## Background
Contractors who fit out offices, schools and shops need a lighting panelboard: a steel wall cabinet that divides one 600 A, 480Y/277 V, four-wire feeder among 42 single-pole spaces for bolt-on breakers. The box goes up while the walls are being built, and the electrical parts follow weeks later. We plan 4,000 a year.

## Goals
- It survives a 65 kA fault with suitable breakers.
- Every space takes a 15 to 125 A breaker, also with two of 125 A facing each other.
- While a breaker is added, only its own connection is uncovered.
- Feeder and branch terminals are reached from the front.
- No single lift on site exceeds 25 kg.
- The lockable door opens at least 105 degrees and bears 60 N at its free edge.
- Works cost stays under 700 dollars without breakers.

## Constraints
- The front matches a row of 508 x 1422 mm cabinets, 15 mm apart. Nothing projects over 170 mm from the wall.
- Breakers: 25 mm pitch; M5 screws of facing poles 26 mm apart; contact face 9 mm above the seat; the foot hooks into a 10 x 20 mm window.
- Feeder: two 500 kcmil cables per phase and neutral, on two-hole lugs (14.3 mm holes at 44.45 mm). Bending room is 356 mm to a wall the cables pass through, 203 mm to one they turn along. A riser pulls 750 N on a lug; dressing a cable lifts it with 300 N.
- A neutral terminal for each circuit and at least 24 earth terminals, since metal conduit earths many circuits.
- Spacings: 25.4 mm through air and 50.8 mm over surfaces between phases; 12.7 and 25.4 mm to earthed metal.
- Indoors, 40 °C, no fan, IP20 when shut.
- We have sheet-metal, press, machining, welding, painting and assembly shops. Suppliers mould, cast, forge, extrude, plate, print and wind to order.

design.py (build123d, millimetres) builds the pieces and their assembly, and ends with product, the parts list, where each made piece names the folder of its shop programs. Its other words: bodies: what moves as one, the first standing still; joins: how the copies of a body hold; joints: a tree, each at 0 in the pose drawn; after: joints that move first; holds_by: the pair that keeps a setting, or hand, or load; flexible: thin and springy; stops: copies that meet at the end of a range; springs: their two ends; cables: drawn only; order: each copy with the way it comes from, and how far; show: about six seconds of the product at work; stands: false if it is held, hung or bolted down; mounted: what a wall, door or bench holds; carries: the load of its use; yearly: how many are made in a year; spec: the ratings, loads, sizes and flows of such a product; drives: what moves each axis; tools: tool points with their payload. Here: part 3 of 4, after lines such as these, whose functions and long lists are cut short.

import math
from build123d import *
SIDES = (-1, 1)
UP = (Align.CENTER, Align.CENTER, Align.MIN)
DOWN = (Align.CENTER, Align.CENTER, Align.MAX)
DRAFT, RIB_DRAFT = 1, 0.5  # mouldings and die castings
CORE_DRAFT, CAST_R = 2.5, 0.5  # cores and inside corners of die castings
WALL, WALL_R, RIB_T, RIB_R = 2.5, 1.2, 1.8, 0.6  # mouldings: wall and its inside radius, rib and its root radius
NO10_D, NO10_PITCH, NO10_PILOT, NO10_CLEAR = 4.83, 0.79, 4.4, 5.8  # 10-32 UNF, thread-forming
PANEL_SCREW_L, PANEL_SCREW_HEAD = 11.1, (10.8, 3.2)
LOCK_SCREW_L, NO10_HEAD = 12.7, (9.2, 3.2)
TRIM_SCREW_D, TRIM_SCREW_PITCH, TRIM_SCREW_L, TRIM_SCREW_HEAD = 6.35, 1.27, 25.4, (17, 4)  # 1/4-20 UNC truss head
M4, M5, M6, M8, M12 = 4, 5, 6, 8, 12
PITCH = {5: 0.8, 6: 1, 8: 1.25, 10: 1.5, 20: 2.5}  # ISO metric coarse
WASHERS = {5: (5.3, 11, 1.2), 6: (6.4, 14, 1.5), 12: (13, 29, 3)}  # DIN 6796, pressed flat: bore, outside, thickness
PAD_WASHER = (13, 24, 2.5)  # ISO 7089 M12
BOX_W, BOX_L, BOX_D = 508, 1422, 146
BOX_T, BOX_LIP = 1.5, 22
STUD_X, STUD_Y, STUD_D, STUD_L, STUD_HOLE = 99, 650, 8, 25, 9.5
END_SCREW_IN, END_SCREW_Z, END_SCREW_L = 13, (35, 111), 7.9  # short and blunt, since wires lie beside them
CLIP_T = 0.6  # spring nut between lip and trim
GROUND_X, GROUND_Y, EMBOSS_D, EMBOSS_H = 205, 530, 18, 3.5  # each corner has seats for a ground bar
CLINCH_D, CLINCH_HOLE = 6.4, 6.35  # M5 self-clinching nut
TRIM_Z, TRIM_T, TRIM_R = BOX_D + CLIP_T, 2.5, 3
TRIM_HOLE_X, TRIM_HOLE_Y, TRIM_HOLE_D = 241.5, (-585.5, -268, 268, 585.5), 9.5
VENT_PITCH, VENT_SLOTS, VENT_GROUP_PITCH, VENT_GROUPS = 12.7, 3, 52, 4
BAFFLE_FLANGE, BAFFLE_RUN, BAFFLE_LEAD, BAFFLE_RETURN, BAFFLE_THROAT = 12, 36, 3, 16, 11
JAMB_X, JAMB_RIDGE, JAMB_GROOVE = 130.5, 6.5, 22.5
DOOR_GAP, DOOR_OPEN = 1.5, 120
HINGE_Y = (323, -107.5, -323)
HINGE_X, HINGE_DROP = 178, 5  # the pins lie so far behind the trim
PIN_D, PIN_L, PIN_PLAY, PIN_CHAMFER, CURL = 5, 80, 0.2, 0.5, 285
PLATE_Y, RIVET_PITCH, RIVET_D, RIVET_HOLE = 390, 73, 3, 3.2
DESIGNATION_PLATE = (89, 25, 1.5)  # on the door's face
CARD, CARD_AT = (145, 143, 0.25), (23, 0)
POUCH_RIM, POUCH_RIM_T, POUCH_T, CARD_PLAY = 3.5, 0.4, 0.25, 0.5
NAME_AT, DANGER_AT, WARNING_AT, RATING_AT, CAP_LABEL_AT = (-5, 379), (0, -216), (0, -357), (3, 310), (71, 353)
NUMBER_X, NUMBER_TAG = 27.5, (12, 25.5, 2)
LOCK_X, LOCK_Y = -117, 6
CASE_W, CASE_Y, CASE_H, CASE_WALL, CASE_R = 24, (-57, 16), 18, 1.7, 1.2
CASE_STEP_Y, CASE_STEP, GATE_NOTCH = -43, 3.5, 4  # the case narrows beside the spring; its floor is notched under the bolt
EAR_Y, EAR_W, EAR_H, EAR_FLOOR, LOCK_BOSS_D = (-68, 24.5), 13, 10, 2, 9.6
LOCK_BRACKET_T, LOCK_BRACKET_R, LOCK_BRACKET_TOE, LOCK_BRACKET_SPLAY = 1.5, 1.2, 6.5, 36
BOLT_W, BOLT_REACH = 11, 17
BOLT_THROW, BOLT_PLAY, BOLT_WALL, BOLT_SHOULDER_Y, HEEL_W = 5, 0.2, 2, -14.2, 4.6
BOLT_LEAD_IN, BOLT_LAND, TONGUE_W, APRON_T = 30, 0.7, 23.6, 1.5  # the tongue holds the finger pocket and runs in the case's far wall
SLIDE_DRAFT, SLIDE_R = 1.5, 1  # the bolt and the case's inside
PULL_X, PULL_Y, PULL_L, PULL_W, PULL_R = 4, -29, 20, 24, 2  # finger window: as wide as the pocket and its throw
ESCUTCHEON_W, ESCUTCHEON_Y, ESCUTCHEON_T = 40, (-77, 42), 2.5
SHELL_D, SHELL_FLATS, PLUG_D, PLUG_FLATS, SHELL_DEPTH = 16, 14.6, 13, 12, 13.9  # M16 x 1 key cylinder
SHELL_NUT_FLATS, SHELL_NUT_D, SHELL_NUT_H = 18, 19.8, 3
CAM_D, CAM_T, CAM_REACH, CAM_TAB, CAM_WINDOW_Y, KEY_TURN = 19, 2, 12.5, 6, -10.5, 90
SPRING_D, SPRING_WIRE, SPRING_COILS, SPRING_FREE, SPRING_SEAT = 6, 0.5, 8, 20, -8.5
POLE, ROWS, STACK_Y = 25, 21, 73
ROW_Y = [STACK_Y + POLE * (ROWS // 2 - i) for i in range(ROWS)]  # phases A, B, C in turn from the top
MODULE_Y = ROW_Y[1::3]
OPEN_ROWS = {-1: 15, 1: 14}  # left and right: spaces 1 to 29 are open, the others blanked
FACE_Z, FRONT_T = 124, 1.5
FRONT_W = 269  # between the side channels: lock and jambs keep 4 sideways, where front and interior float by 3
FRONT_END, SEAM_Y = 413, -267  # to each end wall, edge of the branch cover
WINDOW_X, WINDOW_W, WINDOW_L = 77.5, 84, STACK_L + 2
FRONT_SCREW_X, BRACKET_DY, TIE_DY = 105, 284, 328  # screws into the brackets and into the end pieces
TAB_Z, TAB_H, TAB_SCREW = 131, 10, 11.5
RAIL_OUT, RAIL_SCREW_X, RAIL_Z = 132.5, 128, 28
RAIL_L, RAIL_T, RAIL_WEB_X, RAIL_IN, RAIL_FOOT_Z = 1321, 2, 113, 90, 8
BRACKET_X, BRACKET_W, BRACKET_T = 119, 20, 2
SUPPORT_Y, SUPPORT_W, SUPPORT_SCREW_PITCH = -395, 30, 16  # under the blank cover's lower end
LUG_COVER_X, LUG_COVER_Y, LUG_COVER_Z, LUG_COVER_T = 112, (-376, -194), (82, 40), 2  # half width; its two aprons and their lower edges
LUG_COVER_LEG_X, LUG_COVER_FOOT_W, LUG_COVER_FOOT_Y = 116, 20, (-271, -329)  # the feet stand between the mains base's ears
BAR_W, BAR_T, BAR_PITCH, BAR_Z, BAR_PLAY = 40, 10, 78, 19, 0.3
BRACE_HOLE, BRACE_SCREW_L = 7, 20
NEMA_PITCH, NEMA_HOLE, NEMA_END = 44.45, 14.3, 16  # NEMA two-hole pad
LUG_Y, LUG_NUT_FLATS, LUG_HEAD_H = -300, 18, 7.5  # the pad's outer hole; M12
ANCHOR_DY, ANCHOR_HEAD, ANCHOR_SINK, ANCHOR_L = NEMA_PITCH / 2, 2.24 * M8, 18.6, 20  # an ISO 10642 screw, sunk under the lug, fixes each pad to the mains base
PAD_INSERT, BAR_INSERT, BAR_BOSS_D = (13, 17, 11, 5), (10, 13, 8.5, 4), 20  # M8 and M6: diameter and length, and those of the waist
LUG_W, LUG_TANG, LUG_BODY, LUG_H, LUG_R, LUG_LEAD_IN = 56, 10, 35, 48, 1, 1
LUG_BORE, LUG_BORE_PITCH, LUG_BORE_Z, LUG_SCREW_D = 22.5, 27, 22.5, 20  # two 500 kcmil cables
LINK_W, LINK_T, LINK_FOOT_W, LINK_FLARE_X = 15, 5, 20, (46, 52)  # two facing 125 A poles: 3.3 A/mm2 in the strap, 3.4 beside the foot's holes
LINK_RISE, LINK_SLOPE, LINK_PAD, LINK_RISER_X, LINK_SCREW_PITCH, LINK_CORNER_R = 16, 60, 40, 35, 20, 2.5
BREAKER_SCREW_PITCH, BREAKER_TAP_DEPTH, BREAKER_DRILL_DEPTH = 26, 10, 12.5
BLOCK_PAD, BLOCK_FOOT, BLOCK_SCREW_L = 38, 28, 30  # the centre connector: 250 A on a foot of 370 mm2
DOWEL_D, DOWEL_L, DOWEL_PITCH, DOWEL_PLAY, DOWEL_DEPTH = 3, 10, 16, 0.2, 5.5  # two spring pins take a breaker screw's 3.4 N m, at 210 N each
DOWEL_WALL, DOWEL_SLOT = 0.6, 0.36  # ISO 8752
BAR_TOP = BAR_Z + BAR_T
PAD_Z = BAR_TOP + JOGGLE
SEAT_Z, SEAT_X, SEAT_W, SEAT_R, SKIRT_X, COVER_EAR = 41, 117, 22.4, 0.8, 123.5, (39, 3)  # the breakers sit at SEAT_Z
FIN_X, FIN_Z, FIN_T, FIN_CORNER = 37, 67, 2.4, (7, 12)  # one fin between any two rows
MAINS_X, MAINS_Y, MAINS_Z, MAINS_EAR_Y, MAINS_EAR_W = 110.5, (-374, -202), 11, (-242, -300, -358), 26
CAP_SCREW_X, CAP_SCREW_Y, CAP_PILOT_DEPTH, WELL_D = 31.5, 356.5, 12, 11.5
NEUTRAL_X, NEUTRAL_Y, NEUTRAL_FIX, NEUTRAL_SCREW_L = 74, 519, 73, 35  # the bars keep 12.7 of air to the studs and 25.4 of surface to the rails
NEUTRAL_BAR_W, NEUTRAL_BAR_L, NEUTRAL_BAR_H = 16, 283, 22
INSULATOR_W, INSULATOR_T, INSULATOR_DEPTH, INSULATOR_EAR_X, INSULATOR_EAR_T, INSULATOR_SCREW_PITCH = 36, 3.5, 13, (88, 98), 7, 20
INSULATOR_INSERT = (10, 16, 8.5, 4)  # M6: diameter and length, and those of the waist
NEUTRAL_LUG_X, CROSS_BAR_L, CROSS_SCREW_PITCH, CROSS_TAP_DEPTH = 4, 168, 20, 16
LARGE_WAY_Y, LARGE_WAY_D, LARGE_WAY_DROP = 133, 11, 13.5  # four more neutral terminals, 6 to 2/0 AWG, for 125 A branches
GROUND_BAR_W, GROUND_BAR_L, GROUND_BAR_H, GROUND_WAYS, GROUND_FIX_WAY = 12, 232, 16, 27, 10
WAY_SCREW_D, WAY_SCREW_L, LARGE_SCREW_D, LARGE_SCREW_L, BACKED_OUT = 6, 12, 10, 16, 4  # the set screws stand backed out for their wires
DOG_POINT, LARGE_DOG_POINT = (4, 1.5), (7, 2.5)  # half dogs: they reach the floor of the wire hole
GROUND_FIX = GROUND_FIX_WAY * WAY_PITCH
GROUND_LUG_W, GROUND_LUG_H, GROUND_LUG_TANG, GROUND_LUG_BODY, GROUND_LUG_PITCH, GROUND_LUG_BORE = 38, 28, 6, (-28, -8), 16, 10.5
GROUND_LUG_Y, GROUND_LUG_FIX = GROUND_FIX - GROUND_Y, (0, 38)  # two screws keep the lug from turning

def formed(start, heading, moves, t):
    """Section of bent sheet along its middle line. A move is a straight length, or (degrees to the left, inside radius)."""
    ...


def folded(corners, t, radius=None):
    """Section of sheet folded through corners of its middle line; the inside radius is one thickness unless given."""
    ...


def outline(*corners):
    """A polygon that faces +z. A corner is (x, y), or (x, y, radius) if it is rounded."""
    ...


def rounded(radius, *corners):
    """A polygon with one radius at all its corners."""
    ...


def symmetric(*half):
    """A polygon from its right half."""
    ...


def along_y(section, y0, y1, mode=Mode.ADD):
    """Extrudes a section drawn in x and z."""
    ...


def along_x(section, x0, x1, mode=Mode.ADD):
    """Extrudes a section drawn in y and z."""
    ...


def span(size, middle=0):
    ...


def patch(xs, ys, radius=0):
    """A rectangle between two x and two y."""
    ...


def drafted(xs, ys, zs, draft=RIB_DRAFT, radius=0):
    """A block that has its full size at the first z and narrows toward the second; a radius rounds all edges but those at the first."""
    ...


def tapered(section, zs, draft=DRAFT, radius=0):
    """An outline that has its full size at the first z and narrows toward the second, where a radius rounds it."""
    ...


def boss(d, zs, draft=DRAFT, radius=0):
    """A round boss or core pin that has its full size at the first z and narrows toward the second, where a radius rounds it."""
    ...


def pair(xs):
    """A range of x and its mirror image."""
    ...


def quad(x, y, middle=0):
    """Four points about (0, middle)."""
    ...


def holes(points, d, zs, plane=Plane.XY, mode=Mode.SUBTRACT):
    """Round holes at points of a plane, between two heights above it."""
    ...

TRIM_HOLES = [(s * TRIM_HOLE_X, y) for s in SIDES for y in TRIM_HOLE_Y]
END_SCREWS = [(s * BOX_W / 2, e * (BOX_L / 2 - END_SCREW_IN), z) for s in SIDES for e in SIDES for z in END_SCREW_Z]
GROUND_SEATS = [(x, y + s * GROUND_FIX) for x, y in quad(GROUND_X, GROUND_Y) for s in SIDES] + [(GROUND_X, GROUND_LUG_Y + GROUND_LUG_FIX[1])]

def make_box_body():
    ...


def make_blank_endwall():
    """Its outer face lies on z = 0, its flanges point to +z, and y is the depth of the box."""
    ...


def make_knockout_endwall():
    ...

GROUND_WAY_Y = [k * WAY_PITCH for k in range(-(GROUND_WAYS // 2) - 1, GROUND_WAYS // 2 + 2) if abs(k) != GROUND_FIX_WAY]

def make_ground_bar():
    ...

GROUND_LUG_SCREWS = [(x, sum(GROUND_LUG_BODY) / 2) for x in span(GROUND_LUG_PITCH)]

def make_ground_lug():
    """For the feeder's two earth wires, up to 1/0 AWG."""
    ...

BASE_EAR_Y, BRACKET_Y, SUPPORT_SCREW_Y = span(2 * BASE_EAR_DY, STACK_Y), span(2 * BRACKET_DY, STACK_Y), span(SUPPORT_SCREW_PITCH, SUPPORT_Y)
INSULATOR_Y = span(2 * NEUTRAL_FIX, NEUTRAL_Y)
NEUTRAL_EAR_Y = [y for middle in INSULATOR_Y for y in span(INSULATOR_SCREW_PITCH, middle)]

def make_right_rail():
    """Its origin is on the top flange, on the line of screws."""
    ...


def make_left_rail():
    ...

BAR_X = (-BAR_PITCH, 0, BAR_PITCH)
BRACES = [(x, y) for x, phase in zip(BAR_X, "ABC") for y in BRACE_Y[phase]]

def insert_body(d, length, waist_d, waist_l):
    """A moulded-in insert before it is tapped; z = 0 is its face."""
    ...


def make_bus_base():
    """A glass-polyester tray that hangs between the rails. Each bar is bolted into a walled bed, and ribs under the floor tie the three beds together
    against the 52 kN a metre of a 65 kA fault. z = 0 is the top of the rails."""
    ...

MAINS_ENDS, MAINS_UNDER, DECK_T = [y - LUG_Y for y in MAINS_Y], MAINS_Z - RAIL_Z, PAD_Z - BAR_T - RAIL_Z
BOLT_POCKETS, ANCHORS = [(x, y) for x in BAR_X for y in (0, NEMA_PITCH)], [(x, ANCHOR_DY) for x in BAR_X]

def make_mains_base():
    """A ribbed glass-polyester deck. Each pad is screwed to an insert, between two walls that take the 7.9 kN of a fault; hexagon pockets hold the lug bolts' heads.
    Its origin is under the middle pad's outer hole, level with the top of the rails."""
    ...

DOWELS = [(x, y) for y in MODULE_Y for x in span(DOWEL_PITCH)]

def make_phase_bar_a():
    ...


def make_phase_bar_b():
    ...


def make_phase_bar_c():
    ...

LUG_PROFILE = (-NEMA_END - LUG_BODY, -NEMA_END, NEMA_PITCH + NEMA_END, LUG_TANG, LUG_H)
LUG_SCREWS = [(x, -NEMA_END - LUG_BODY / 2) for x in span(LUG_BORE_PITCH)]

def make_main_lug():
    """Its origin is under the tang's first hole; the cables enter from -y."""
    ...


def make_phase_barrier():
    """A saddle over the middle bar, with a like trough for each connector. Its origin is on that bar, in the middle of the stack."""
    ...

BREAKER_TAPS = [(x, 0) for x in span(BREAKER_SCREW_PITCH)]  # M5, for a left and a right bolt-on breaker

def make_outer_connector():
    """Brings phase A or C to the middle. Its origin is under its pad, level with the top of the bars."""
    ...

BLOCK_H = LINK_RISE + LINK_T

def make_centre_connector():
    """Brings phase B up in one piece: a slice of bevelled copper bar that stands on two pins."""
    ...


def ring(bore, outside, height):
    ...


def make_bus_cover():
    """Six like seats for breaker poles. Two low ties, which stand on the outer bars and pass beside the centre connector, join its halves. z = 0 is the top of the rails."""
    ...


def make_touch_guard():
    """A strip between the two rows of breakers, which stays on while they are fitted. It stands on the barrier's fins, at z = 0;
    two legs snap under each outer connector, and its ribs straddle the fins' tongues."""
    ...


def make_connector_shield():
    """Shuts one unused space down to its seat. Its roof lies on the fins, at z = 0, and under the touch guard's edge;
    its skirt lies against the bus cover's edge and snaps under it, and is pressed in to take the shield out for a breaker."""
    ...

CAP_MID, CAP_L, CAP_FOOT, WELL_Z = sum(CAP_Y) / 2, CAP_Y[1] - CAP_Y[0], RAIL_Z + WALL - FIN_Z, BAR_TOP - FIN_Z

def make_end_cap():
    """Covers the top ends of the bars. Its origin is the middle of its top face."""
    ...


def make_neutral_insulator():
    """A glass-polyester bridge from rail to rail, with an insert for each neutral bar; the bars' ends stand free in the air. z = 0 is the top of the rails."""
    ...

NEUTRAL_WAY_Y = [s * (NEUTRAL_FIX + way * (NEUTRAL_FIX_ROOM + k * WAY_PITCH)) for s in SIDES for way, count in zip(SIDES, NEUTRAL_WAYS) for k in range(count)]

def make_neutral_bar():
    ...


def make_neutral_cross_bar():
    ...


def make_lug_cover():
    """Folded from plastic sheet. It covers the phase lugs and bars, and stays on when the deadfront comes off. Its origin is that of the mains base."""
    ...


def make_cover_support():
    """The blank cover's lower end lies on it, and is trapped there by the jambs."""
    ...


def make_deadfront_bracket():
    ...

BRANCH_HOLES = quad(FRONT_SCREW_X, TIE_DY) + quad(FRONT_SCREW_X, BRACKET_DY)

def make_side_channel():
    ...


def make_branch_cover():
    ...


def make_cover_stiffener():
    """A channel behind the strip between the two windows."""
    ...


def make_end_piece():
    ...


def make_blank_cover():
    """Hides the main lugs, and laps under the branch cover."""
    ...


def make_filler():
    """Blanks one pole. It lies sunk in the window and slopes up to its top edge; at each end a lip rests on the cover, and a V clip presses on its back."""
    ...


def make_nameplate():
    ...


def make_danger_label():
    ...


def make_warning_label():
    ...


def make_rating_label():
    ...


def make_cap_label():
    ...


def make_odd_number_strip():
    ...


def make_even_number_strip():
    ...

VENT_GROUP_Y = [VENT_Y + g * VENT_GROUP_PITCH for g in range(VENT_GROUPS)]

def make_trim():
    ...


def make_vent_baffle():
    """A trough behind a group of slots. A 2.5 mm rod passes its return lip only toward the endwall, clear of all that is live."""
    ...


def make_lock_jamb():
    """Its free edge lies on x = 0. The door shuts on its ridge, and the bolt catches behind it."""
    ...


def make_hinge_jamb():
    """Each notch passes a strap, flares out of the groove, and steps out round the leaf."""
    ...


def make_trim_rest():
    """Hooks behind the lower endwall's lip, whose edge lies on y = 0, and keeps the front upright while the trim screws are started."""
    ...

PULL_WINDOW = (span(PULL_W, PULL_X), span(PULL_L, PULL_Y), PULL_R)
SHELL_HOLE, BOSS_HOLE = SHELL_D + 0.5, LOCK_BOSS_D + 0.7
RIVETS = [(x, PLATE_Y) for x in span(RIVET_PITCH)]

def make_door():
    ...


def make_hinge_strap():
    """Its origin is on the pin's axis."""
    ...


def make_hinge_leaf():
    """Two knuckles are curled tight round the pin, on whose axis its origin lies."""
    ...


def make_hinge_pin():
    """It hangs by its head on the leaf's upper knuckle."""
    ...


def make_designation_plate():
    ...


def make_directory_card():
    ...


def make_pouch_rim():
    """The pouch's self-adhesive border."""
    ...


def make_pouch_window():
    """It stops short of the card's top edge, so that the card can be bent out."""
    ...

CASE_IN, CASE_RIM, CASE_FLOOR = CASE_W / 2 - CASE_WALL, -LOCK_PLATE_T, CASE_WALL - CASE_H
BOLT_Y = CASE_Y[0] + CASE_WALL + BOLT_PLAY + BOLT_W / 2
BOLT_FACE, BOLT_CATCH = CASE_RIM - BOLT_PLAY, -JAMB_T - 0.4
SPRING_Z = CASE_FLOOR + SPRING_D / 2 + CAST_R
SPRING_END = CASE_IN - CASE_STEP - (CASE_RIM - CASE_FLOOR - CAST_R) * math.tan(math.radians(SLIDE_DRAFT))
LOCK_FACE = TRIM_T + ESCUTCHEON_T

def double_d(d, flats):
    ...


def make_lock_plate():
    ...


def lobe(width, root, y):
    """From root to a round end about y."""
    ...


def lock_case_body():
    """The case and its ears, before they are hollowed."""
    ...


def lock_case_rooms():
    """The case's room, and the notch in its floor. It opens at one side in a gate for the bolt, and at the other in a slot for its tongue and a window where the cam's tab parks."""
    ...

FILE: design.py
def make_lock_case():
    with BuildPart() as case:
        add(lock_case_body())
        for s, end, y in zip(SIDES, CASE_Y, EAR_Y):  # the ears fit over the escutcheon's bosses
            add(tapered(lobe(BOSS_HOLE, end + s * 0.3, y), (CASE_RIM, EAR_FLOOR - EAR_H), CORE_DRAFT, CAST_R), mode=Mode.SUBTRACT)
            add(Pos(0, y) * boss(NO10_CLEAR, (EAR_FLOOR - EAR_H, -EAR_H), 2 * CORE_DRAFT), mode=Mode.SUBTRACT)
        add(lock_case_rooms(), mode=Mode.SUBTRACT)
        add(boss(SHELL_HOLE, (CASE_FLOOR, -CASE_H), 2 * CORE_DRAFT), mode=Mode.SUBTRACT)
    return case.part


BOLT_X, BOLT_Z, SPRING_ROOF = (-CASE_IN, CASE_IN - BOLT_THROW), (BOLT_FACE, CASE_FLOOR + 0.1), SPRING_Z + SPRING_D / 2 + CAST_R


def bolt_pockets():
    """The finger pocket, a coring over the spring, and one between these two."""
    (x0, x1), finger, floor = (x - s * BOLT_WALL for s, x in zip(SIDES, BOLT_X)), span(PULL_L - 1, PULL_Y), BOLT_Z[1] + BOLT_WALL
    return [drafted((x0, CASE_W / 2 - BOLT_WALL), finger, (BOLT_FACE, floor), CORE_DRAFT, PULL_R),
            drafted((x0 - BOLT_WALL / 2, x1 - CASE_STEP), span(BOLT_W - 2 * BOLT_WALL, BOLT_Y), (BOLT_FACE, SPRING_ROOF + BOLT_WALL), CORE_DRAFT, SLIDE_R),
            drafted((x0, x1 - CASE_STEP), (BOLT_Y + BOLT_W / 2, finger[0] - BOLT_WALL), (BOLT_FACE, floor), CORE_DRAFT, SLIDE_R)]


def make_latch_bolt():
    """Finger pull and bolt in one; an apron shuts the window beside the pocket. The cam's tab stands behind its heel when locked."""
    (x0, x1), (y0, y1), step = BOLT_X, span(BOLT_W, BOLT_Y), CASE_STEP_Y + CASE_WALL + BOLT_PLAY
    heel, tip, apron = 0.3 - CAM_TAB / 2, -SHELL_NUT_D / 2 - 0.3, PULL_X + PULL_W / 2 + 0.5
    land, rise = BOLT_CATCH - BOLT_LAND, 1 / math.tan(math.radians(BOLT_LEAD_IN))
    tongue = [(x1 - CASE_STEP, y0), (x1 - CASE_STEP, step), (apron, step), (apron, step + TONGUE_W)]
    tail = [(x1, step + TONGUE_W), (x1, BOLT_SHOULDER_Y), (heel, BOLT_SHOULDER_Y), (heel, tip), (heel - HEEL_W, tip), (heel - HEEL_W, BOLT_SHOULDER_Y), (x0, BOLT_SHOULDER_Y)]
    with BuildPart() as bolt:
        add(tapered(rounded(SLIDE_R, *tongue, *tail, (x0, y1), (-BOLT_REACH, y1), (-BOLT_REACH, y0)), (BOLT_CATCH, BOLT_Z[1]), SLIDE_DRAFT, CAST_R))
        add(tapered(rounded(SLIDE_R, *tongue, (x0, step + TONGUE_W), (x0, y0)), (BOLT_CATCH, BOLT_FACE), 2 * CORE_DRAFT))  # the face that slides on the lock plate
        add(drafted((CASE_W / 2 - 0.4, CASE_W), span(2 * TONGUE_W, PULL_Y), (-CASE_H, BOLT_FACE - APRON_T), SLIDE_DRAFT, CAST_R), mode=Mode.SUBTRACT)  # behind the apron
        along_y(outline((-BOLT_REACH - 0.4, land + 0.4 * rise), (-CASE_W / 2, land - (BOLT_REACH - CASE_W / 2) * rise, SLIDE_R), (0.3 - CASE_W / 2, -CASE_H),
                        (-BOLT_REACH - 0.4, -CASE_H)), y0, y1, Mode.SUBTRACT)  # lead-in
        add(bolt_pockets(), mode=Mode.SUBTRACT)
        add(drafted((SPRING_SEAT - 0.3, CASE_IN), span(SPRING_D + 1, BOLT_Y), (BOLT_Z[1], SPRING_ROOF), CORE_DRAFT, CAST_R), mode=Mode.SUBTRACT)  # spring channel
    return bolt.part


def make_bolt_spring():
    return ring(SPRING_D - 2 * SPRING_WIRE, SPRING_D, SPRING_END - SPRING_SEAT)


def make_lock_cam():
    with BuildPart() as cam:
        with BuildSketch():
            add(patch((0, CAM_REACH), span(CAM_TAB), 1))
            Circle(CAM_D / 2)
            add(double_d(PLUG_D + 0.2, PLUG_FLATS + 0.2), mode=Mode.SUBTRACT)
        extrude(amount=-CAM_T)
    return cam.part


def make_escutcheon():
    back, boss_end = Plane.XY.offset(TRIM_T), EAR_FLOOR - EAR_H + 0.5
    with BuildPart() as plate:
        extrude(back * patch(span(ESCUTCHEON_W), ESCUTCHEON_Y, 4), ESCUTCHEON_T, taper=2 * CORE_DRAFT)
        fillet(plate.edges().group_by(Axis.Z)[-1], 1)
        extrude(back * double_d(SHELL_HOLE, SHELL_FLATS + 0.4), ESCUTCHEON_T, taper=CORE_DRAFT, mode=Mode.SUBTRACT)
        extrude(back * patch(*PULL_WINDOW), ESCUTCHEON_T, taper=CORE_DRAFT, mode=Mode.SUBTRACT)
        with Locations(*[(0, y) for y in EAR_Y]):
            add(boss(LOCK_BOSS_D, (TRIM_T, boss_end), SLIDE_DRAFT))
            add(boss(NO10_PILOT + 0.2, (boss_end, LOCK_FACE - 1.5), DRAFT, CAST_R), mode=Mode.SUBTRACT)  # cored for the screw
        fillet([edge for edge in plate.edges().filter_by(GeomType.CIRCLE) if math.isclose(2 * edge.radius, LOCK_BOSS_D)], (BOSS_HOLE - LOCK_BOSS_D) / 2)
    return plate.part


LOCK_HEEL = CASE_Y[0] - EAR_Y[0] - LOCK_BRACKET_T / 2
LOCK_BRACKET_FOLD = [(-LOCK_BRACKET_TOE - 0.5, -LOCK_BRACKET_T / 2), (LOCK_HEEL, -LOCK_BRACKET_T / 2), (LOCK_HEEL, EAR_H - CASE_H)]
LOCK_BRACKET_APEX = -LOCK_BRACKET_TOE / math.sin(math.radians(LOCK_BRACKET_SPLAY))
LOCK_BRACKET_SHOULDER = (CASE_W / 2, LOCK_BRACKET_APEX + CASE_W / 2 / math.tan(math.radians(LOCK_BRACKET_SPLAY)))


def make_lock_bracket():
    """A steel angle that backs the case's end beside the bolt. Its toe is rounded about the lower screw, under which its origin lies."""
    x, y = LOCK_BRACKET_SHOULDER
    with BuildPart() as bracket:
        along_x(folded(LOCK_BRACKET_FOLD, LOCK_BRACKET_T, LOCK_BRACKET_R), *span(CASE_W))
        extrude(outline((0, LOCK_BRACKET_APEX, LOCK_BRACKET_TOE), (x, y), (x, 2 * LOCK_HEEL), (-x, 2 * LOCK_HEEL), (-x, y)), -CASE_H, mode=Mode.INTERSECT)
        holes([(0, 0)], NO10_CLEAR, (-LOCK_BRACKET_T, 0))
    return bracket.part


# ---------------------------------------------------------------- bought parts

def make_cylinder_shell():
    with BuildPart() as shell:
        extrude(Plane.XY.offset(-SHELL_DEPTH) * double_d(SHELL_D, SHELL_FLATS), SHELL_DEPTH + LOCK_FACE)
        add(boss(SHELL_D + 4, (LOCK_FACE, LOCK_FACE + 1.2), 40))
        holes([(0, 0)], PLUG_D + 0.1, (-SHELL_DEPTH, LOCK_FACE + 1.2))
    return shell.part


def make_cylinder_plug():
    with BuildPart() as plug:
        holes([(0, 0)], PLUG_D, (CASE_FLOOR, LOCK_FACE + 1.2), mode=Mode.ADD)
        for xs in pair((PLUG_FLATS / 2, PLUG_D)):  # flats that drive the cam
            along_y(patch(xs, (-CASE_H, -SHELL_DEPTH - 0.1)), *span(PLUG_D), Mode.SUBTRACT)
        holes([(0, 0)], PLUG_FLATS - 0.2, (-CASE_H, CASE_FLOOR), mode=Mode.ADD)
        with Locations((2, 0, LOCK_FACE + 1.2), (2, 0, -CASE_H)):  # the keyway's two ends
            Box(7, 1.8, 6, mode=Mode.SUBTRACT)
    return plug.part


def pan_screw(d, length, head_d, head_h, pointed=False, slotted=False):
    """A cross-recessed screw; its head bears on z = 0."""
    tip = (0.1 * d, 0.8 * d) if pointed else (0.38 * d, 0.12 * d)
    with BuildPart() as screw:
        with BuildSketch(Plane.XZ):
            with BuildLine():
                rim, crown = (head_d / 2, 0.35 * head_h), (0.2 * head_d, head_h)
                Polyline(crown, (0, head_h), (0, -length), (tip[0], -length), (d / 2, tip[1] - length), (d / 2, 0), (head_d / 2, 0), rim)
                TangentArc(crown, rim, tangent=(1, -0.15))
            make_face()
        revolve(axis=Axis.Z)
        recess = symmetric((0.12 * d, 0.3 * head_h), (0.55 * d, head_h))
        along_y(recess, *span(0.2 * d), Mode.SUBTRACT)
        along_x(recess, *span(0.2 * d), Mode.SUBTRACT)
        if slotted:
            with Locations((0, 0, head_h)):
                Box(0.2 * d, head_d, 0.9 * head_h, mode=Mode.SUBTRACT)
    return screw.part


def hexagon(flats, height):
    with BuildPart() as head:
        with BuildSketch():
            RegularPolygon(flats / 2, 6, major_radius=False)
        extrude(amount=height)
        Cone(0.48 * flats + 1.7 * height, 0.48 * flats, height, align=UP, mode=Mode.INTERSECT)
    return head.part


def hex_nut(d, flats, height):
    with BuildPart() as nut:
        add(hexagon(flats, height))
        holes([(0, 0)], d, (0, height))
    return nut.part


def make_cylinder_nut():
    with BuildPart() as nut:
        add(hex_nut(SHELL_D, SHELL_NUT_FLATS, SHELL_NUT_H))
        Cylinder(SHELL_NUT_D / 2, SHELL_NUT_H, align=UP, mode=Mode.INTERSECT)
    return nut.part


def key_socket(flats, top, depth):
    with BuildSketch(Plane.XY.offset(top)) as key:
        RegularPolygon(flats / 2, 6, major_radius=False)
    extrude(key.sketch, -depth, mode=Mode.SUBTRACT)


def set_screw(d, length, dog=(0, 0)):
    """With a flat point, or a dog point of a diameter and length."""
    with BuildPart() as screw:
        Cylinder(d / 2, length - dog[1], align=DOWN)
        chamfer(screw.edges().group_by(Axis.Z)[0], 0.6)
        if dog[1]:
            Cylinder(dog[0] / 2, length, align=DOWN)
        key_socket(d / 2, 0, 0.39 * length)
    return screw.part


def make_connector_screw():
    with BuildPart() as screw:
        with BuildSketch(Plane.XZ):
            with BuildLine():
                Polyline((1.9, 2.75), (0, 2.75), (0, -16), (1.9, -16), (M5 / 2, -15.4), (M5 / 2, 0), (4.75, 0), (4.75, 0.4))
                ThreePointArc((4.75, 0.4), (4.3, 1.1), (1.9, 2.75))
            make_face()
        revolve(axis=Axis.Z)
        key_socket(3, 2.75, 1.65)
    return screw.part


def make_pad_screw():
    with BuildPart() as screw:
        revolve(Plane.XZ * outline((0, 0), (ANCHOR_HEAD / 2, 0), (M8 / 2, (M8 - ANCHOR_HEAD) / 2), (M8 / 2, -ANCHOR_L), (0, -ANCHOR_L)), Axis.Z)
        chamfer(screw.edges().group_by(Axis.Z)[0], 0.8)
        key_socket(5, 0, 3.5)
    return screw.part


def blind_insert(thread_d, sizes):
    with BuildPart() as insert:
        add(insert_body(*sizes))
        holes([(0, 0)], thread_d, (1 - sizes[1], 0))
    return insert.part


def socket_screw(length):
    """ISO 4762 M6; its head bears on z = 0."""
    with BuildPart() as screw:
        Cylinder(M6 / 2, length, align=DOWN)
        chamfer(screw.edges().group_by(Axis.Z)[0], 0.6)
        Cylinder(5, M6, align=UP)
        chamfer(screw.edges().group_by(Axis.Z)[-1], 0.5)
        key_socket(5, M6, 3.3)
    return screw.part


def make_connector_pin():
    with BuildPart() as pin:
        Cylinder(DOWEL_D / 2, DOWEL_L)
        chamfer(pin.edges().filter_by(GeomType.CIRCLE), DOWEL_WALL / 2)
        holes([(0, 0)], DOWEL_D - 2 * DOWEL_WALL, span(DOWEL_L))
        with Locations((0, -DOWEL_D / 2)):
            Box(DOWEL_SLOT, DOWEL_D, DOWEL_L, mode=Mode.SUBTRACT)
    return pin.part


def make_lug_bolt():
    with BuildPart() as bolt:
        Cylinder(M12 / 2, 40, align=DOWN)
        chamfer(bolt.edges().group_by(Axis.Z)[0], 0.6)
        add(hexagon(LUG_NUT_FLATS, LUG_HEAD_H))
    return bolt.part


def make_retaining_nut():
    with BuildPart() as nut:
        add(hexagon(13, 8))
        Cylinder(17.9 / 2, 1.2, align=UP)
        add(boss(17.9, (1.2, 2.3), 67))
        holes([(0, 0)], STUD_D, (0, 8))
    return nut.part


def make_weld_stud():
    with BuildPart() as stud:
        Cylinder(STUD_D / 2 + 0.5, 1, align=UP)
        chamfer(stud.edges().group_by(Axis.Z)[-1], 0.25)
        Cylinder(STUD_D / 2 - 0.4, 2, align=UP)  # the thread's run-out
        with Locations((0, 0, 2)):
            Cylinder(STUD_D / 2, STUD_L - 2, align=UP)
        chamfer(stud.edges().group_by(Axis.Z)[-1], 0.75)
    return stud.part


def make_clinch_nut():
    with BuildPart() as nut:
        Cylinder(8.7 / 2, 2, align=UP)
        Cylinder(CLINCH_D / 2, 0.9, align=DOWN)
        holes([(0, 0)], 5, (-0.9, 2))
    return nut.part


CLIP_BARREL = -BOX_T - 6


def make_spring_nut():
    """A U clip with a threaded barrel, pushed onto the lip from -x; z = 0 is the lip's face."""
    reach, tail = TRIM_HOLE_X - BOX_W / 2 + BOX_LIP, 7
    with BuildPart() as clip:
        along_y(formed((tail, CLIP_T / 2), 180, [reach + tail, (180, BOX_T / 2), reach + tail], CLIP_T), *span(15))
        holes([(0, 0)], 9, (CLIP_BARREL, -BOX_T), mode=Mode.ADD)
        holes([(0, 0)], TRIM_SCREW_D, (CLIP_BARREL, -BOX_T))
        holes([(0, 0)], 8, (0, CLIP_T))
    return clip.part


RIVET_GRIP = TRIM_T + DESIGNATION_PLATE[2]


def make_rivet():
    with BuildPart() as rivet:
        with BuildSketch(Plane.XZ):
            with BuildLine():
                head, rise = 0.875 * RIVET_D, 0.6 * RIVET_D
                Polyline((head, 0), (RIVET_D / 2, 0), (RIVET_D / 2, -RIVET_GRIP), (head, -RIVET_GRIP))
                TangentArc((0, rise), (head, 0), tangent=(1, 0))
                TangentArc((0, -RIVET_GRIP - rise), (head, -RIVET_GRIP), tangent=(1, 0))
                Line((0, rise), (0, -RIVET_GRIP - rise))
            make_face()
        revolve(axis=Axis.Z)
    return rivet.part


# ---------------------------------------------------------------- places

def at(points, z):
    return [Pos(x, y, z) for x, y in points]


def facing(side):
    """Turns a piece drawn for the right side or the top end to the other one."""
    return Rot(0, 0, 0 if side > 0 else 180)


def placed(piece, places):
    return [place * piece for place in places]


FLIP = Rot(0, 180, 0)
HINGE_Z = TRIM_Z - HINGE_DROP
SWUNG = Pos(HINGE_X, 0, HINGE_Z) * Rot(0, DOOR_OPEN, 0)
DOOR = SWUNG * Pos(-HINGE_X, 0, HINGE_DROP)
LOCK = DOOR * Pos(LOCK_X, LOCK_Y)
GROUND_Z = BOX_T + EMBOSS_H
GROUND_BAR = Pos(GROUND_X, GROUND_Y, GROUND_Z)
GROUND_LUG = Pos(GROUND_X, GROUND_LUG_Y, GROUND_Z)
NEUTRAL_BARS = [Pos(s * NEUTRAL_X, NEUTRAL_Y, RAIL_Z + INSULATOR_T) for s in SIDES]
CROSS_Z = RAIL_Z + INSULATOR_T + NEUTRAL_BAR_H
MAINS = Pos(0, LUG_Y, RAIL_Z)
LUGS = [*[Pos(x, LUG_Y, PAD_Z) for x in BAR_X], Pos(NEUTRAL_LUG_X, NEUTRAL_Y, CROSS_Z + BAR_T) * Rot(0, 0, -90)]  # A, B, C, neutral

LUG_BOLTS = [lug * Pos(0, y, 0) for lug in LUGS for y in (0, NEMA_PITCH)]
OUTER_LINKS = [Pos(0, y, BAR_TOP) * facing(s) for s, rows in zip(SIDES, (ROW_Y[0::3], ROW_Y[2::3])) for y in rows]
LINK_SEATS = [link * Pos(x, 0, LINK_T) for link in OUTER_LINKS for x in span(LINK_SCREW_PITCH, BAR_PITCH)]
BLOCK_SEATS = [Pos(0, y, BAR_TOP + BLOCK_H) for y in MODULE_Y]
NEUTRAL_FIXINGS = quad(NEUTRAL_X, NEUTRAL_FIX, NEUTRAL_Y)
CROSS_SEATS = at(quad(NEUTRAL_X, CROSS_SCREW_PITCH / 2, NEUTRAL_Y), CROSS_Z + BAR_T)
WAYS = [*[GROUND_BAR * Pos(0, y, GROUND_BAR_H + BACKED_OUT) for y in GROUND_WAY_Y],
        *[bar * Pos(0, y, NEUTRAL_BAR_H + BACKED_OUT) for bar in NEUTRAL_BARS for y in NEUTRAL_WAY_Y]]
LARGE_WAYS = [bar * Pos(0, s * LARGE_WAY_Y, NEUTRAL_BAR_H + BACKED_OUT) for bar in NEUTRAL_BARS for s in SIDES]
RAIL_SCREWS = [Pos(s * RAIL_SCREW_X, y, RAIL_Z + grip)
               for ys, grip in ((BASE_EAR_Y, WALL), (BRACKET_Y + SUPPORT_SCREW_Y, BRACKET_T), (LUG_COVER_FOOT_Y, LUG_COVER_T)) for y in ys for s in SIDES]

if __name__ == "__main__":
    assembly = Compound(children=[
        Pos(0, 0, 0) * make_box_body(),  # Box body-1
        facing(-1) * Pos(0, BOX_L / 2, 0) * Rot(90, 0, 0) * make_blank_endwall(),  # Blank endwall-1
        Pos(0, BOX_L / 2, 0) * Rot(90, 0, 0) * make_knockout_endwall(),  # Knockout endwall-1
        *placed(pan_screw(NO10_D, END_SCREW_L, *NO10_HEAD, slotted=True), [Pos(x, y, z) * Rot(0, math.copysign(90, x), 0) for x, y, z in END_SCREWS]),  # Endwall screw
        *placed(make_weld_stud(), at(quad(STUD_X, STUD_Y), BOX_T)),  # Weld stud
        *placed(hex_nut(STUD_D, 13, 4), at(quad(STUD_X, STUD_Y), RAIL_FOOT_Z - 4)),  # Elevating nut
        *placed(make_retaining_nut(), at(quad(STUD_X, STUD_Y), RAIL_FOOT_Z + RAIL_T)),  # Retaining nut
        *placed(make_clinch_nut(), [seat * FLIP for seat in at(GROUND_SEATS, EMBOSS_H)]),  # Clinch nut
        *placed(make_spring_nut(), [Pos(x, y, BOX_D) * facing(x) for x, y in TRIM_HOLES]),  # Spring nut
        GROUND_BAR * make_ground_bar(),  # Ground bar-1
        *placed(pan_screw(5, 20, 9.5, 3.7), [GROUND_BAR * Pos(0, s * GROUND_FIX, GROUND_BAR_H) for s in SIDES]),  # Ground bar screw
        GROUND_LUG * make_ground_lug(),  # Ground lug-1
        *placed(pan_screw(5, 10, 9.5, 3.7), [GROUND_LUG * Pos(0, y, GROUND_LUG_TANG) for y in GROUND_LUG_FIX]),  # Ground lug screw
        *placed(set_screw(LARGE_SCREW_D, LARGE_SCREW_L), [GROUND_LUG * p for p in at(GROUND_LUG_SCREWS, GROUND_LUG_H + BACKED_OUT)]),  # Ground set screw

        Pos(-RAIL_SCREW_X, 0, RAIL_Z) * make_left_rail(),  # Left rail-1
        Pos(RAIL_SCREW_X, 0, RAIL_Z) * make_right_rail(),  # Right rail-1
        MAINS * make_mains_base(),  # Mains base-1
        *placed(blind_insert(M8, PAD_INSERT), [MAINS * p for p in at(ANCHORS, DECK_T)]),  # Pad insert
        *placed(pan_screw(4, 10, 8, 3.1), at([(s * RAIL_SCREW_X, y) for y in MAINS_EAR_Y for s in SIDES], RAIL_Z + DECK_T)),  # Mains screw
        Pos(0, 0, RAIL_Z) * make_bus_base(),  # Bus base-1
        *placed(blind_insert(M6, BAR_INSERT), at(BRACES, BAR_Z)),  # Bar insert
        *placed(pan_screw(4, 8, 8, 3.1), RAIL_SCREWS),  # Rail screw
        Pos(-BAR_PITCH, 0, BAR_Z) * make_phase_bar_a(),  # Phase bar A-1
        Pos(0, 0, BAR_Z) * make_phase_bar_b(),  # Phase bar B-1
        Pos(BAR_PITCH, 0, BAR_Z) * make_phase_bar_c(),  # Phase bar C-1
        *placed(ring(*WASHERS[6]), at(BRACES, BAR_TOP) + at(NEUTRAL_FIXINGS, CROSS_Z)),  # Bar washer
        *placed(socket_screw(BRACE_SCREW_L), at(BRACES, BAR_TOP + WASHERS[6][2])),  # Bar screw
        *placed(make_pad_screw(), [MAINS * p for p in at(ANCHORS, DECK_T + BAR_T - (ANCHOR_SINK - ANCHOR_HEAD) / 2)]),  # Pad screw
        *placed(make_main_lug(), LUGS),  # Main lug
        *placed(set_screw(LUG_SCREW_D, 20), [lug * p for lug in LUGS for p in at(LUG_SCREWS, LUG_H)]),  # Lug set screw
        *placed(ring(*WASHERS[12]), [p * Pos(0, 0, LUG_TANG) for p in LUG_BOLTS]),  # Lug washer
        *placed(make_lug_bolt(), [p * Pos(0, 0, -BAR_T - PAD_WASHER[2]) * FLIP for p in LUG_BOLTS]),  # Lug bolt
        *placed(ring(*PAD_WASHER), [p * Pos(0, 0, -BAR_T - PAD_WASHER[2]) for p in LUG_BOLTS]),  # Pad washer
        *placed(hex_nut(M12, LUG_NUT_FLATS, 10.8), [p * Pos(0, 0, LUG_TANG + WASHERS[12][2]) for p in LUG_BOLTS]),  # Lug nut
        Pos(0, STACK_Y, BAR_TOP) * make_phase_barrier(),  # Phase barrier-1
        *placed(make_outer_connector(), OUTER_LINKS),  # Outer connector
        *placed(make_connector_pin(), at(DOWELS, BAR_TOP)),  # Connector pin
        *placed(make_centre_connector(), [Pos(0, y, BAR_TOP) for y in MODULE_Y]),  # Centre connector
        *placed(ring(*WASHERS[5]), LINK_SEATS),  # Connector washer
        *placed(make_connector_screw(), [p * Pos(0, 0, WASHERS[5][2]) for p in LINK_SEATS]),  # Connector screw
        *placed(ring(*WASHERS[6]), BLOCK_SEATS),  # Post washer
        *placed(socket_screw(BLOCK_SCREW_L), [p * Pos(0, 0, WASHERS[6][2]) for p in BLOCK_SEATS]),  # Post screw
        *placed(make_bus_cover(), [Pos(0, y, RAIL_Z) for y in MODULE_Y]),  # Bus cover
        *placed(pan_screw(4, 8, 8, 3.1), [Pos(s * RAIL_SCREW_X, y, RAIL_Z + COVER_EAR[1]) for y in MODULE_Y for s in SIDES]),  # Cover screw
        *placed(make_connector_shield(), [Pos(0, y, FIN_Z) * facing(s) for y in ROW_Y for s in SIDES]),  # Connector shield
        *placed(make_touch_guard(), [Pos(0, y, FIN_Z) for y in MODULE_Y]),  # Touch guard
        Pos(0, CAP_MID, FIN_Z) * make_end_cap(),  # End cap-1
        *placed(pan_screw(4.2, 13, 8, 3.5, pointed=True), [Pos(s * CAP_SCREW_X, CAP_SCREW_Y, BAR_TOP + WALL) for s in SIDES]),  # Cap screw
        Pos(*CAP_LABEL_AT, FIN_Z) * make_cap_label(),  # Cap label-1
        *placed(make_neutral_insulator(), [Pos(0, y, RAIL_Z) for y in INSULATOR_Y]),  # Neutral insulator
        *placed(blind_insert(M6, INSULATOR_INSERT), at(NEUTRAL_FIXINGS, RAIL_Z + INSULATOR_T)),  # Insulator insert
        *placed(pan_screw(4, 12, 8, 3.1), at([(s * RAIL_SCREW_X, y) for y in NEUTRAL_EAR_Y for s in SIDES], RAIL_Z + INSULATOR_EAR_T)),  # Insulator screw
        *placed(make_neutral_bar(), NEUTRAL_BARS),  # Neutral bar
        *placed(socket_screw(NEUTRAL_SCREW_L), at(NEUTRAL_FIXINGS, CROSS_Z + WASHERS[6][2])),  # Neutral bar screw
        Pos(0, NEUTRAL_Y, CROSS_Z) * make_neutral_cross_bar(),  # Neutral cross bar-1
        *placed(ring(*WASHERS[6]), CROSS_SEATS),  # Cross bar washer
        *placed(pan_screw(6, 25, 12, 4.6), [p * Pos(0, 0, WASHERS[6][2]) for p in CROSS_SEATS]),  # Cross bar screw
        *placed(set_screw(WAY_SCREW_D, WAY_SCREW_L, DOG_POINT), WAYS),  # Terminal screw
        *placed(set_screw(LARGE_SCREW_D, LARGE_SCREW_L, LARGE_DOG_POINT), LARGE_WAYS),  # Neutral set screw
        *placed(make_deadfront_bracket(), [Pos(x, y, RAIL_Z) * facing(x) for x, y in quad(BRACKET_X, BRACKET_DY, STACK_Y)]),  # Deadfront bracket
        *placed(make_cover_support(), [Pos(s * BRACKET_X, SUPPORT_Y, RAIL_Z) * facing(s) for s in SIDES]),  # Cover support
        MAINS * make_lug_cover(),  # Lug cover-1

        *placed(make_side_channel(), [Pos(s * FRONT_W / 2, 0, FACE_Z) * facing(s) for s in SIDES]),  # Side channel
        Pos(0, FRONT_END, FACE_Z) * make_end_piece(),  # End piece-1
        Pos(0, -FRONT_END, FACE_Z) * facing(-1) * make_blank_cover(),  # Blank cover-1
        *placed(pan_screw(4.2, 9.5, 8, 3.5, pointed=True), [Pos(s * (FRONT_W / 2 + FRONT_T), e * (FRONT_END + TAB_SCREW), TAB_Z) * Rot(0, s * 90, 0) for s in SIDES for e in SIDES]),  # Channel screw
        Pos(0, STACK_Y, FACE_Z) * make_branch_cover(),  # Branch cover-1
        Pos(0, STACK_Y, FACE_Z - FRONT_T) * make_cover_stiffener(),  # Cover stiffener-1
        *placed(pan_screw(NO10_D, PANEL_SCREW_L, *PANEL_SCREW_HEAD, slotted=True), [Pos(x, STACK_Y + y, FACE_Z) for x, y in BRANCH_HOLES]),  # Deadfront screw
        *placed(make_filler(), [Pos(s * WINDOW_X, y, FACE_Z) for s in SIDES for y in ROW_Y[OPEN_ROWS[s]:]]),  # Filler
        Pos(-NUMBER_X, ROW_Y[0], FACE_Z) * make_odd_number_strip(),  # Odd number strip-1
        Pos(NUMBER_X, ROW_Y[0], FACE_Z) * make_even_number_strip(),  # Even number strip-1
        Pos(*NAME_AT, FACE_Z) * make_nameplate(),  # Nameplate-1
        Pos(*DANGER_AT, FACE_Z) * make_danger_label(),  # Danger label-1

        Pos(0, 0, TRIM_Z) * make_trim(),  # Trim-1
        Pos(-JAMB_X, 0, TRIM_Z) * facing(-1) * make_lock_jamb(),  # Lock jamb-1
        Pos(JAMB_X, 0, TRIM_Z) * make_hinge_jamb(),  # Hinge jamb-1
        *placed(make_vent_baffle(), [facing(s) * Pos(0, y - BAFFLE_LEAD, TRIM_Z) for y in VENT_GROUP_Y for s in SIDES]),  # Vent baffle
        Pos(0, BOX_LIP - BOX_L / 2, TRIM_Z) * make_trim_rest(),  # Trim rest-1
        *placed(pan_screw(TRIM_SCREW_D, TRIM_SCREW_L, *TRIM_SCREW_HEAD, slotted=True), at(TRIM_HOLES, TRIM_Z + TRIM_T)),  # Trim screw
        *placed(make_hinge_leaf(), [Pos(HINGE_X, y, HINGE_Z) for y in HINGE_Y]),  # Hinge leaf
        *placed(make_hinge_pin(), [Pos(HINGE_X, y + PIN_L / 2, HINGE_Z) * Rot(90, 0, 0) for y in HINGE_Y]),  # Hinge pin
        *placed(make_hinge_strap(), [SWUNG * Pos(0, y, 0) for y in HINGE_Y]),  # Hinge strap
        DOOR * make_door(),  # Door-1
        DOOR * Pos(0, PLATE_Y, TRIM_T) * make_designation_plate(),  # Designation plate-1
        *placed(make_rivet(), [DOOR * p for p in at(RIVETS, RIVET_GRIP)]),  # Rivet
        DOOR * Pos(*CARD_AT) * FLIP * make_directory_card(),  # Directory card-1
        DOOR * Pos(*CARD_AT) * FLIP * make_pouch_rim(),  # Pouch rim-1
        DOOR * Pos(*CARD_AT, -POUCH_RIM_T) * FLIP * make_pouch_window(),  # Pouch window-1
        DOOR * Pos(*WARNING_AT) * FLIP * make_warning_label(),  # Warning label-1
        DOOR * Pos(*RATING_AT) * FLIP * make_rating_label(),  # Rating label-1

        LOCK * make_lock_plate(),  # Lock plate-1
        LOCK * make_escutcheon(),  # Escutcheon-1
        LOCK * make_cylinder_shell(),  # Cylinder shell-1
        LOCK * make_cylinder_plug(),  # Cylinder plug-1
        LOCK * Pos(0, 0, CASE_RIM) * FLIP * make_cylinder_nut(),  # Cylinder nut-1
        LOCK * Pos(0, 0, -SHELL_DEPTH - 0.1) * make_lock_cam(),  # Lock cam-1
        LOCK * make_latch_bolt(),  # Latch bolt-1
        LOCK * Pos(SPRING_SEAT, BOLT_Y, SPRING_Z) * Rot(0, 90, 0) * make_bolt_spring(),  # Bolt spring-1
        LOCK * make_lock_case(),  # Lock case-1
        LOCK * Pos(0, EAR_Y[0], -EAR_H) * make_lock_bracket(),  # Lock bracket-1
        *placed(pan_screw(NO10_D, LOCK_SCREW_L, *NO10_HEAD, slotted=True), [LOCK * Pos(0, y, -EAR_H - t) * FLIP for y, t in zip(EAR_Y, (LOCK_BRACKET_T, 0))]),  # Lock screw
    ])


# ---------------------------------------------------------------- product

def copies(name, last, first=1):
    return [f"{name}-{n}" for n in range(first, last + 1)]


def put(names, way=(0, 0, 1), travel=40):
    return {"put": [names] if isinstance(names, str) else names, "from": list(way), "travel": travel}


def on_lock(x, y, z):
    return list((LOCK * Pos(x, y, z)).position)


def made(material, finish, *names, **more):
    return {name: {"folder": name.lower().replace(" ", "_"), "material": material, "finish": finish, **more} for name in names}


def thread(male, d, pitch, z0, z1, x=0):
    return {"male": male, "d": d, "pitch": pitch, "from": [x, 0, z0], "to": [x, 0, z1]}


def hardware(name, grams, *threads, material="steel", finish="zinc steel"):
    return {"bought": name, "material": material, "finish": finish, "grams": grams, "threads": list(threads)}


GREY = "#8d908e paint"  # ANSI 49 baked enamel
BLACK = "#1c1a19 plastic"
DOOR_OUT, DOOR_ACROSS = Vector(0, 0, 1).rotate(Axis.Y, DOOR_OPEN), Vector(1, 0, 0).rotate(Axis.Y, DOOR_OPEN)  # out of its face; toward its hinges
LEFT, RIGHT, TOP, BOTTOM, BEHIND = (-1, 0, 0), (1, 0, 0), (0, 1, 0), (0, -1, 0), (0, 0, -1)
MODULES, FILLERS = len(MODULE_Y), 2 * ROWS - sum(OPEN_ROWS.values())
BAFFLES, HINGES = 2 * VENT_GROUPS, range(1, len(HINGE_Y) + 1)
CONNECTORS = [*copies("Outer connector", 2 * MODULES), *copies("Centre connector", MODULES)]
SHIELDS, INSERTS = copies("Connector shield", 2 * ROWS), copies("Pad insert", len(ANCHORS))
BRACED, FIXED, PINS = len(BRACES), len(BRACES + NEUTRAL_FIXINGS), copies("Connector pin", len(DOWELS))
BASE_INSERTS, NEUTRAL_INSERTS = copies("Bar insert", BRACED), {f"Neutral insulator-{n}": copies("Insulator insert", 2 * n, 2 * n - 1) for n in (1, 2)}
NEUTRAL_MOUTH = [NEUTRAL_LUG_X + LUG_PROFILE[0], NEUTRAL_Y, CROSS_Z + BAR_T + LUG_BORE_Z]
POLE_WEIGHT = 5  # of one breaker pole, in newtons
DEADFRONT_FILMS = ["Nameplate-1", "Danger label-1", "Odd number strip-1", "Even number strip-1"]
CYLINDER = "wafer key cylinder 16 x 19, quarter turn, 2 keys"


def lug_steps(last, first=1):
    """The lugs go over their standing bolts, and the nuts are torqued from the front."""
    return [put(copies("Main lug", last, first), travel=70),
            *[put(copies(name, 2 * last, 2 * first - 1), travel=70) for name in ("Lug washer", "Lug nut", "Lug set screw")]]


product = {
    "name": "Three-phase lighting panelboard, 600 A main lugs, 42 spaces",
    "yearly": 4000,
    "pieces": {
        **made("galvanised steel DX51D", "zinc steel", "Box body", "Blank endwall", "Knockout endwall", "Left rail", "Right rail", "Deadfront bracket", "Cover support"),
        **made("aluminium 6061-T6", "tin", "Ground bar", "Ground lug", "Main lug", "Neutral bar"),
        **made("copper ETP", "tin", "Phase bar A", "Phase bar B", "Phase bar C", "Neutral cross bar"),
        **made("copper ETP", "tin", "Outer connector", threads=[thread(False, 5, 0.8, LINK_RISE + LINK_T, LINK_RISE, x) for x, _ in BREAKER_TAPS]),
        **made("copper ETP", "tin", "Centre connector", threads=[thread(False, 5, 0.8, BLOCK_H, BLOCK_H - BREAKER_TAP_DEPTH, x) for x, _ in BREAKER_TAPS]),
        **made("PBT-GF30 V0", BLACK, "Phase barrier"),
        **made("SMC", BLACK, "Mains base", "Bus base", "Neutral insulator"),
        **made("PC V0", BLACK, "Bus cover", "Touch guard", "Connector shield", "End cap", "Lug cover"),
        **made("PC V0", "#8d908e plastic", "Filler"),
        **made("steel DC01", GREY, "Side channel", "End piece", "Blank cover", "Branch cover", "Cover stiffener", "Trim", "Lock jamb", "Hinge jamb", "Trim rest",
               "Vent baffle", "Hinge leaf", "Door", "Lock plate"),
        **made("high-strength steel S500MC", GREY, "Hinge strap"),
        **made("cold-heading steel C10C", "zinc steel", "Hinge pin"),
        **made("zinc", "zinc", "Lock case"),
        **made("zinc", "chrome", "Escutcheon", "Latch bolt"),
        **made("steel DC01", "blackened steel", "Lock cam"),
        **made("steel DC01", "zinc steel", "Lock bracket"),
        **made("stainless steel 304", "stainless steel", "Bolt spring"),  # spring-temper wire
        **made("ABS", "black plastic", "Designation plate"),
        **made("card", "#f1e8d2 card", "Directory card"),
        **made("PVC", "clear", "Pouch rim", "Pouch window"),
        **made("polyester film", "#1f66a8 plastic", "Nameplate"),
        **made("polyester film", "#efe6cf plastic", "Danger label", "Warning label"),
        **made("polyester film", "white plastic", "Rating label", "Cap label"),
        **made("polyester film", "black plastic", "Odd number strip", "Even number strip"),
        "Deadfront screw": hardware("thread-forming pan head screw 10-32 x 7/16 in", 2.8, thread(True, NO10_D, -NO10_PITCH, 0, -PANEL_SCREW_L)),
        "Endwall screw": hardware("thread-forming pan head screw 10-32 x 5/16 in", 2.1, thread(True, NO10_D, -NO10_PITCH, 0, -END_SCREW_L)),
        "Lock screw": hardware("thread-forming pan head screw 10-32 x 1/2 in, yellow zinc", 2.6, thread(True, NO10_D, -NO10_PITCH, 0, -LOCK_SCREW_L), finish="brass"),
        "Trim screw": hardware("truss head screw 1/4-20 x 1 in", 10, thread(True, TRIM_SCREW_D, TRIM_SCREW_PITCH, 0, -TRIM_SCREW_L)),
        "Spring nut": hardware("U clip nut 1/4-20", 3.8, thread(False, TRIM_SCREW_D, TRIM_SCREW_PITCH, -BOX_T, CLIP_BARREL), material="spring steel", finish="blackened steel"),
        "Weld stud": hardware("weld stud M8 x 25, ISO 13918 PT, steel 4.8, copper plated", 8.14, thread(True, STUD_D, 1.25, 2, STUD_L), material="mild steel S235", finish="copper plated steel"),
        "Retaining nut": hardware("serrated flange nut M8, class 8, zinc plated, DIN 6923", 7.86, thread(False, STUD_D, 1.25, 0, 8)),
        "Lug washer": hardware("conical spring washer DIN 6796 M12", 12.2, material="spring steel"),
        **{name: hardware("conical spring washer DIN 6796 M6", 1.4, material="spring steel") for name in ("Cross bar washer", "Bar washer", "Post washer")},
        "Connector washer": hardware("conical spring washer DIN 6796 M5", 0.7, material="spring steel"),
        "Cylinder shell": hardware(CYLINDER, 9, thread(True, SHELL_D, 1, TRIM_T, -SHELL_DEPTH), material="zinc", finish="chrome"),
        "Cylinder nut": hardware("thin hexagon nut M16 x 1 for key cylinders", 1.7, thread(False, SHELL_D, 1, 0, SHELL_NUT_H)),
        "Cylinder plug": hardware(CYLINDER, 19, material="zinc", finish="chrome"),
        "Pad insert": hardware("moulded-in blind insert M8 x 17, knurled", 10.7, thread(False, M8, PITCH[M8], 0, 1 - PAD_INSERT[1]), material="brass C360", finish="brass"),
        "Bar insert": hardware("moulded-in blind insert M6 x 13, knurled", 5, thread(False, M6, PITCH[M6], 0, 1 - BAR_INSERT[1]), material="brass C360", finish="brass"),
        "Insulator insert": hardware("moulded-in blind insert M6 x 16, knurled", 6.3, thread(False, M6, PITCH[M6], 0, 1 - INSULATOR_INSERT[1]), material="brass C360", finish="brass"),
        "Connector pin": {"bought": "slotted spring pin ISO 8752 3 x 10, heavy duty, 6.32 kN", "material": "spring steel", "finish": "zinc steel", "grams": 0.33, "flexible": True},
        "Terminal screw": hardware("half dog point socket set screw M6 x 12", 2.2, thread(True, WAY_SCREW_D, PITCH[WAY_SCREW_D], 0, DOG_POINT[1] - WAY_SCREW_L)),
        "Neutral set screw": hardware("half dog point socket set screw M10 x 16", 7.5, thread(True, LARGE_SCREW_D, PITCH[LARGE_SCREW_D], 0, LARGE_DOG_POINT[1] - LARGE_SCREW_L)),
        "Elevating nut": {"bought": "ISO4035 M8"},
        "Clinch nut": {"bought": "CLINCH M5"},
        "Ground bar screw": {"bought": "ISO7045 M5x20"},
        "Ground lug screw": {"bought": "ISO7045 M5x10"},
        "Ground set screw": {"bought": "ISO4026 M10x16", "finish": "zinc steel"},
        "Rail screw": {"bought": "ISO7045 M4x8"},
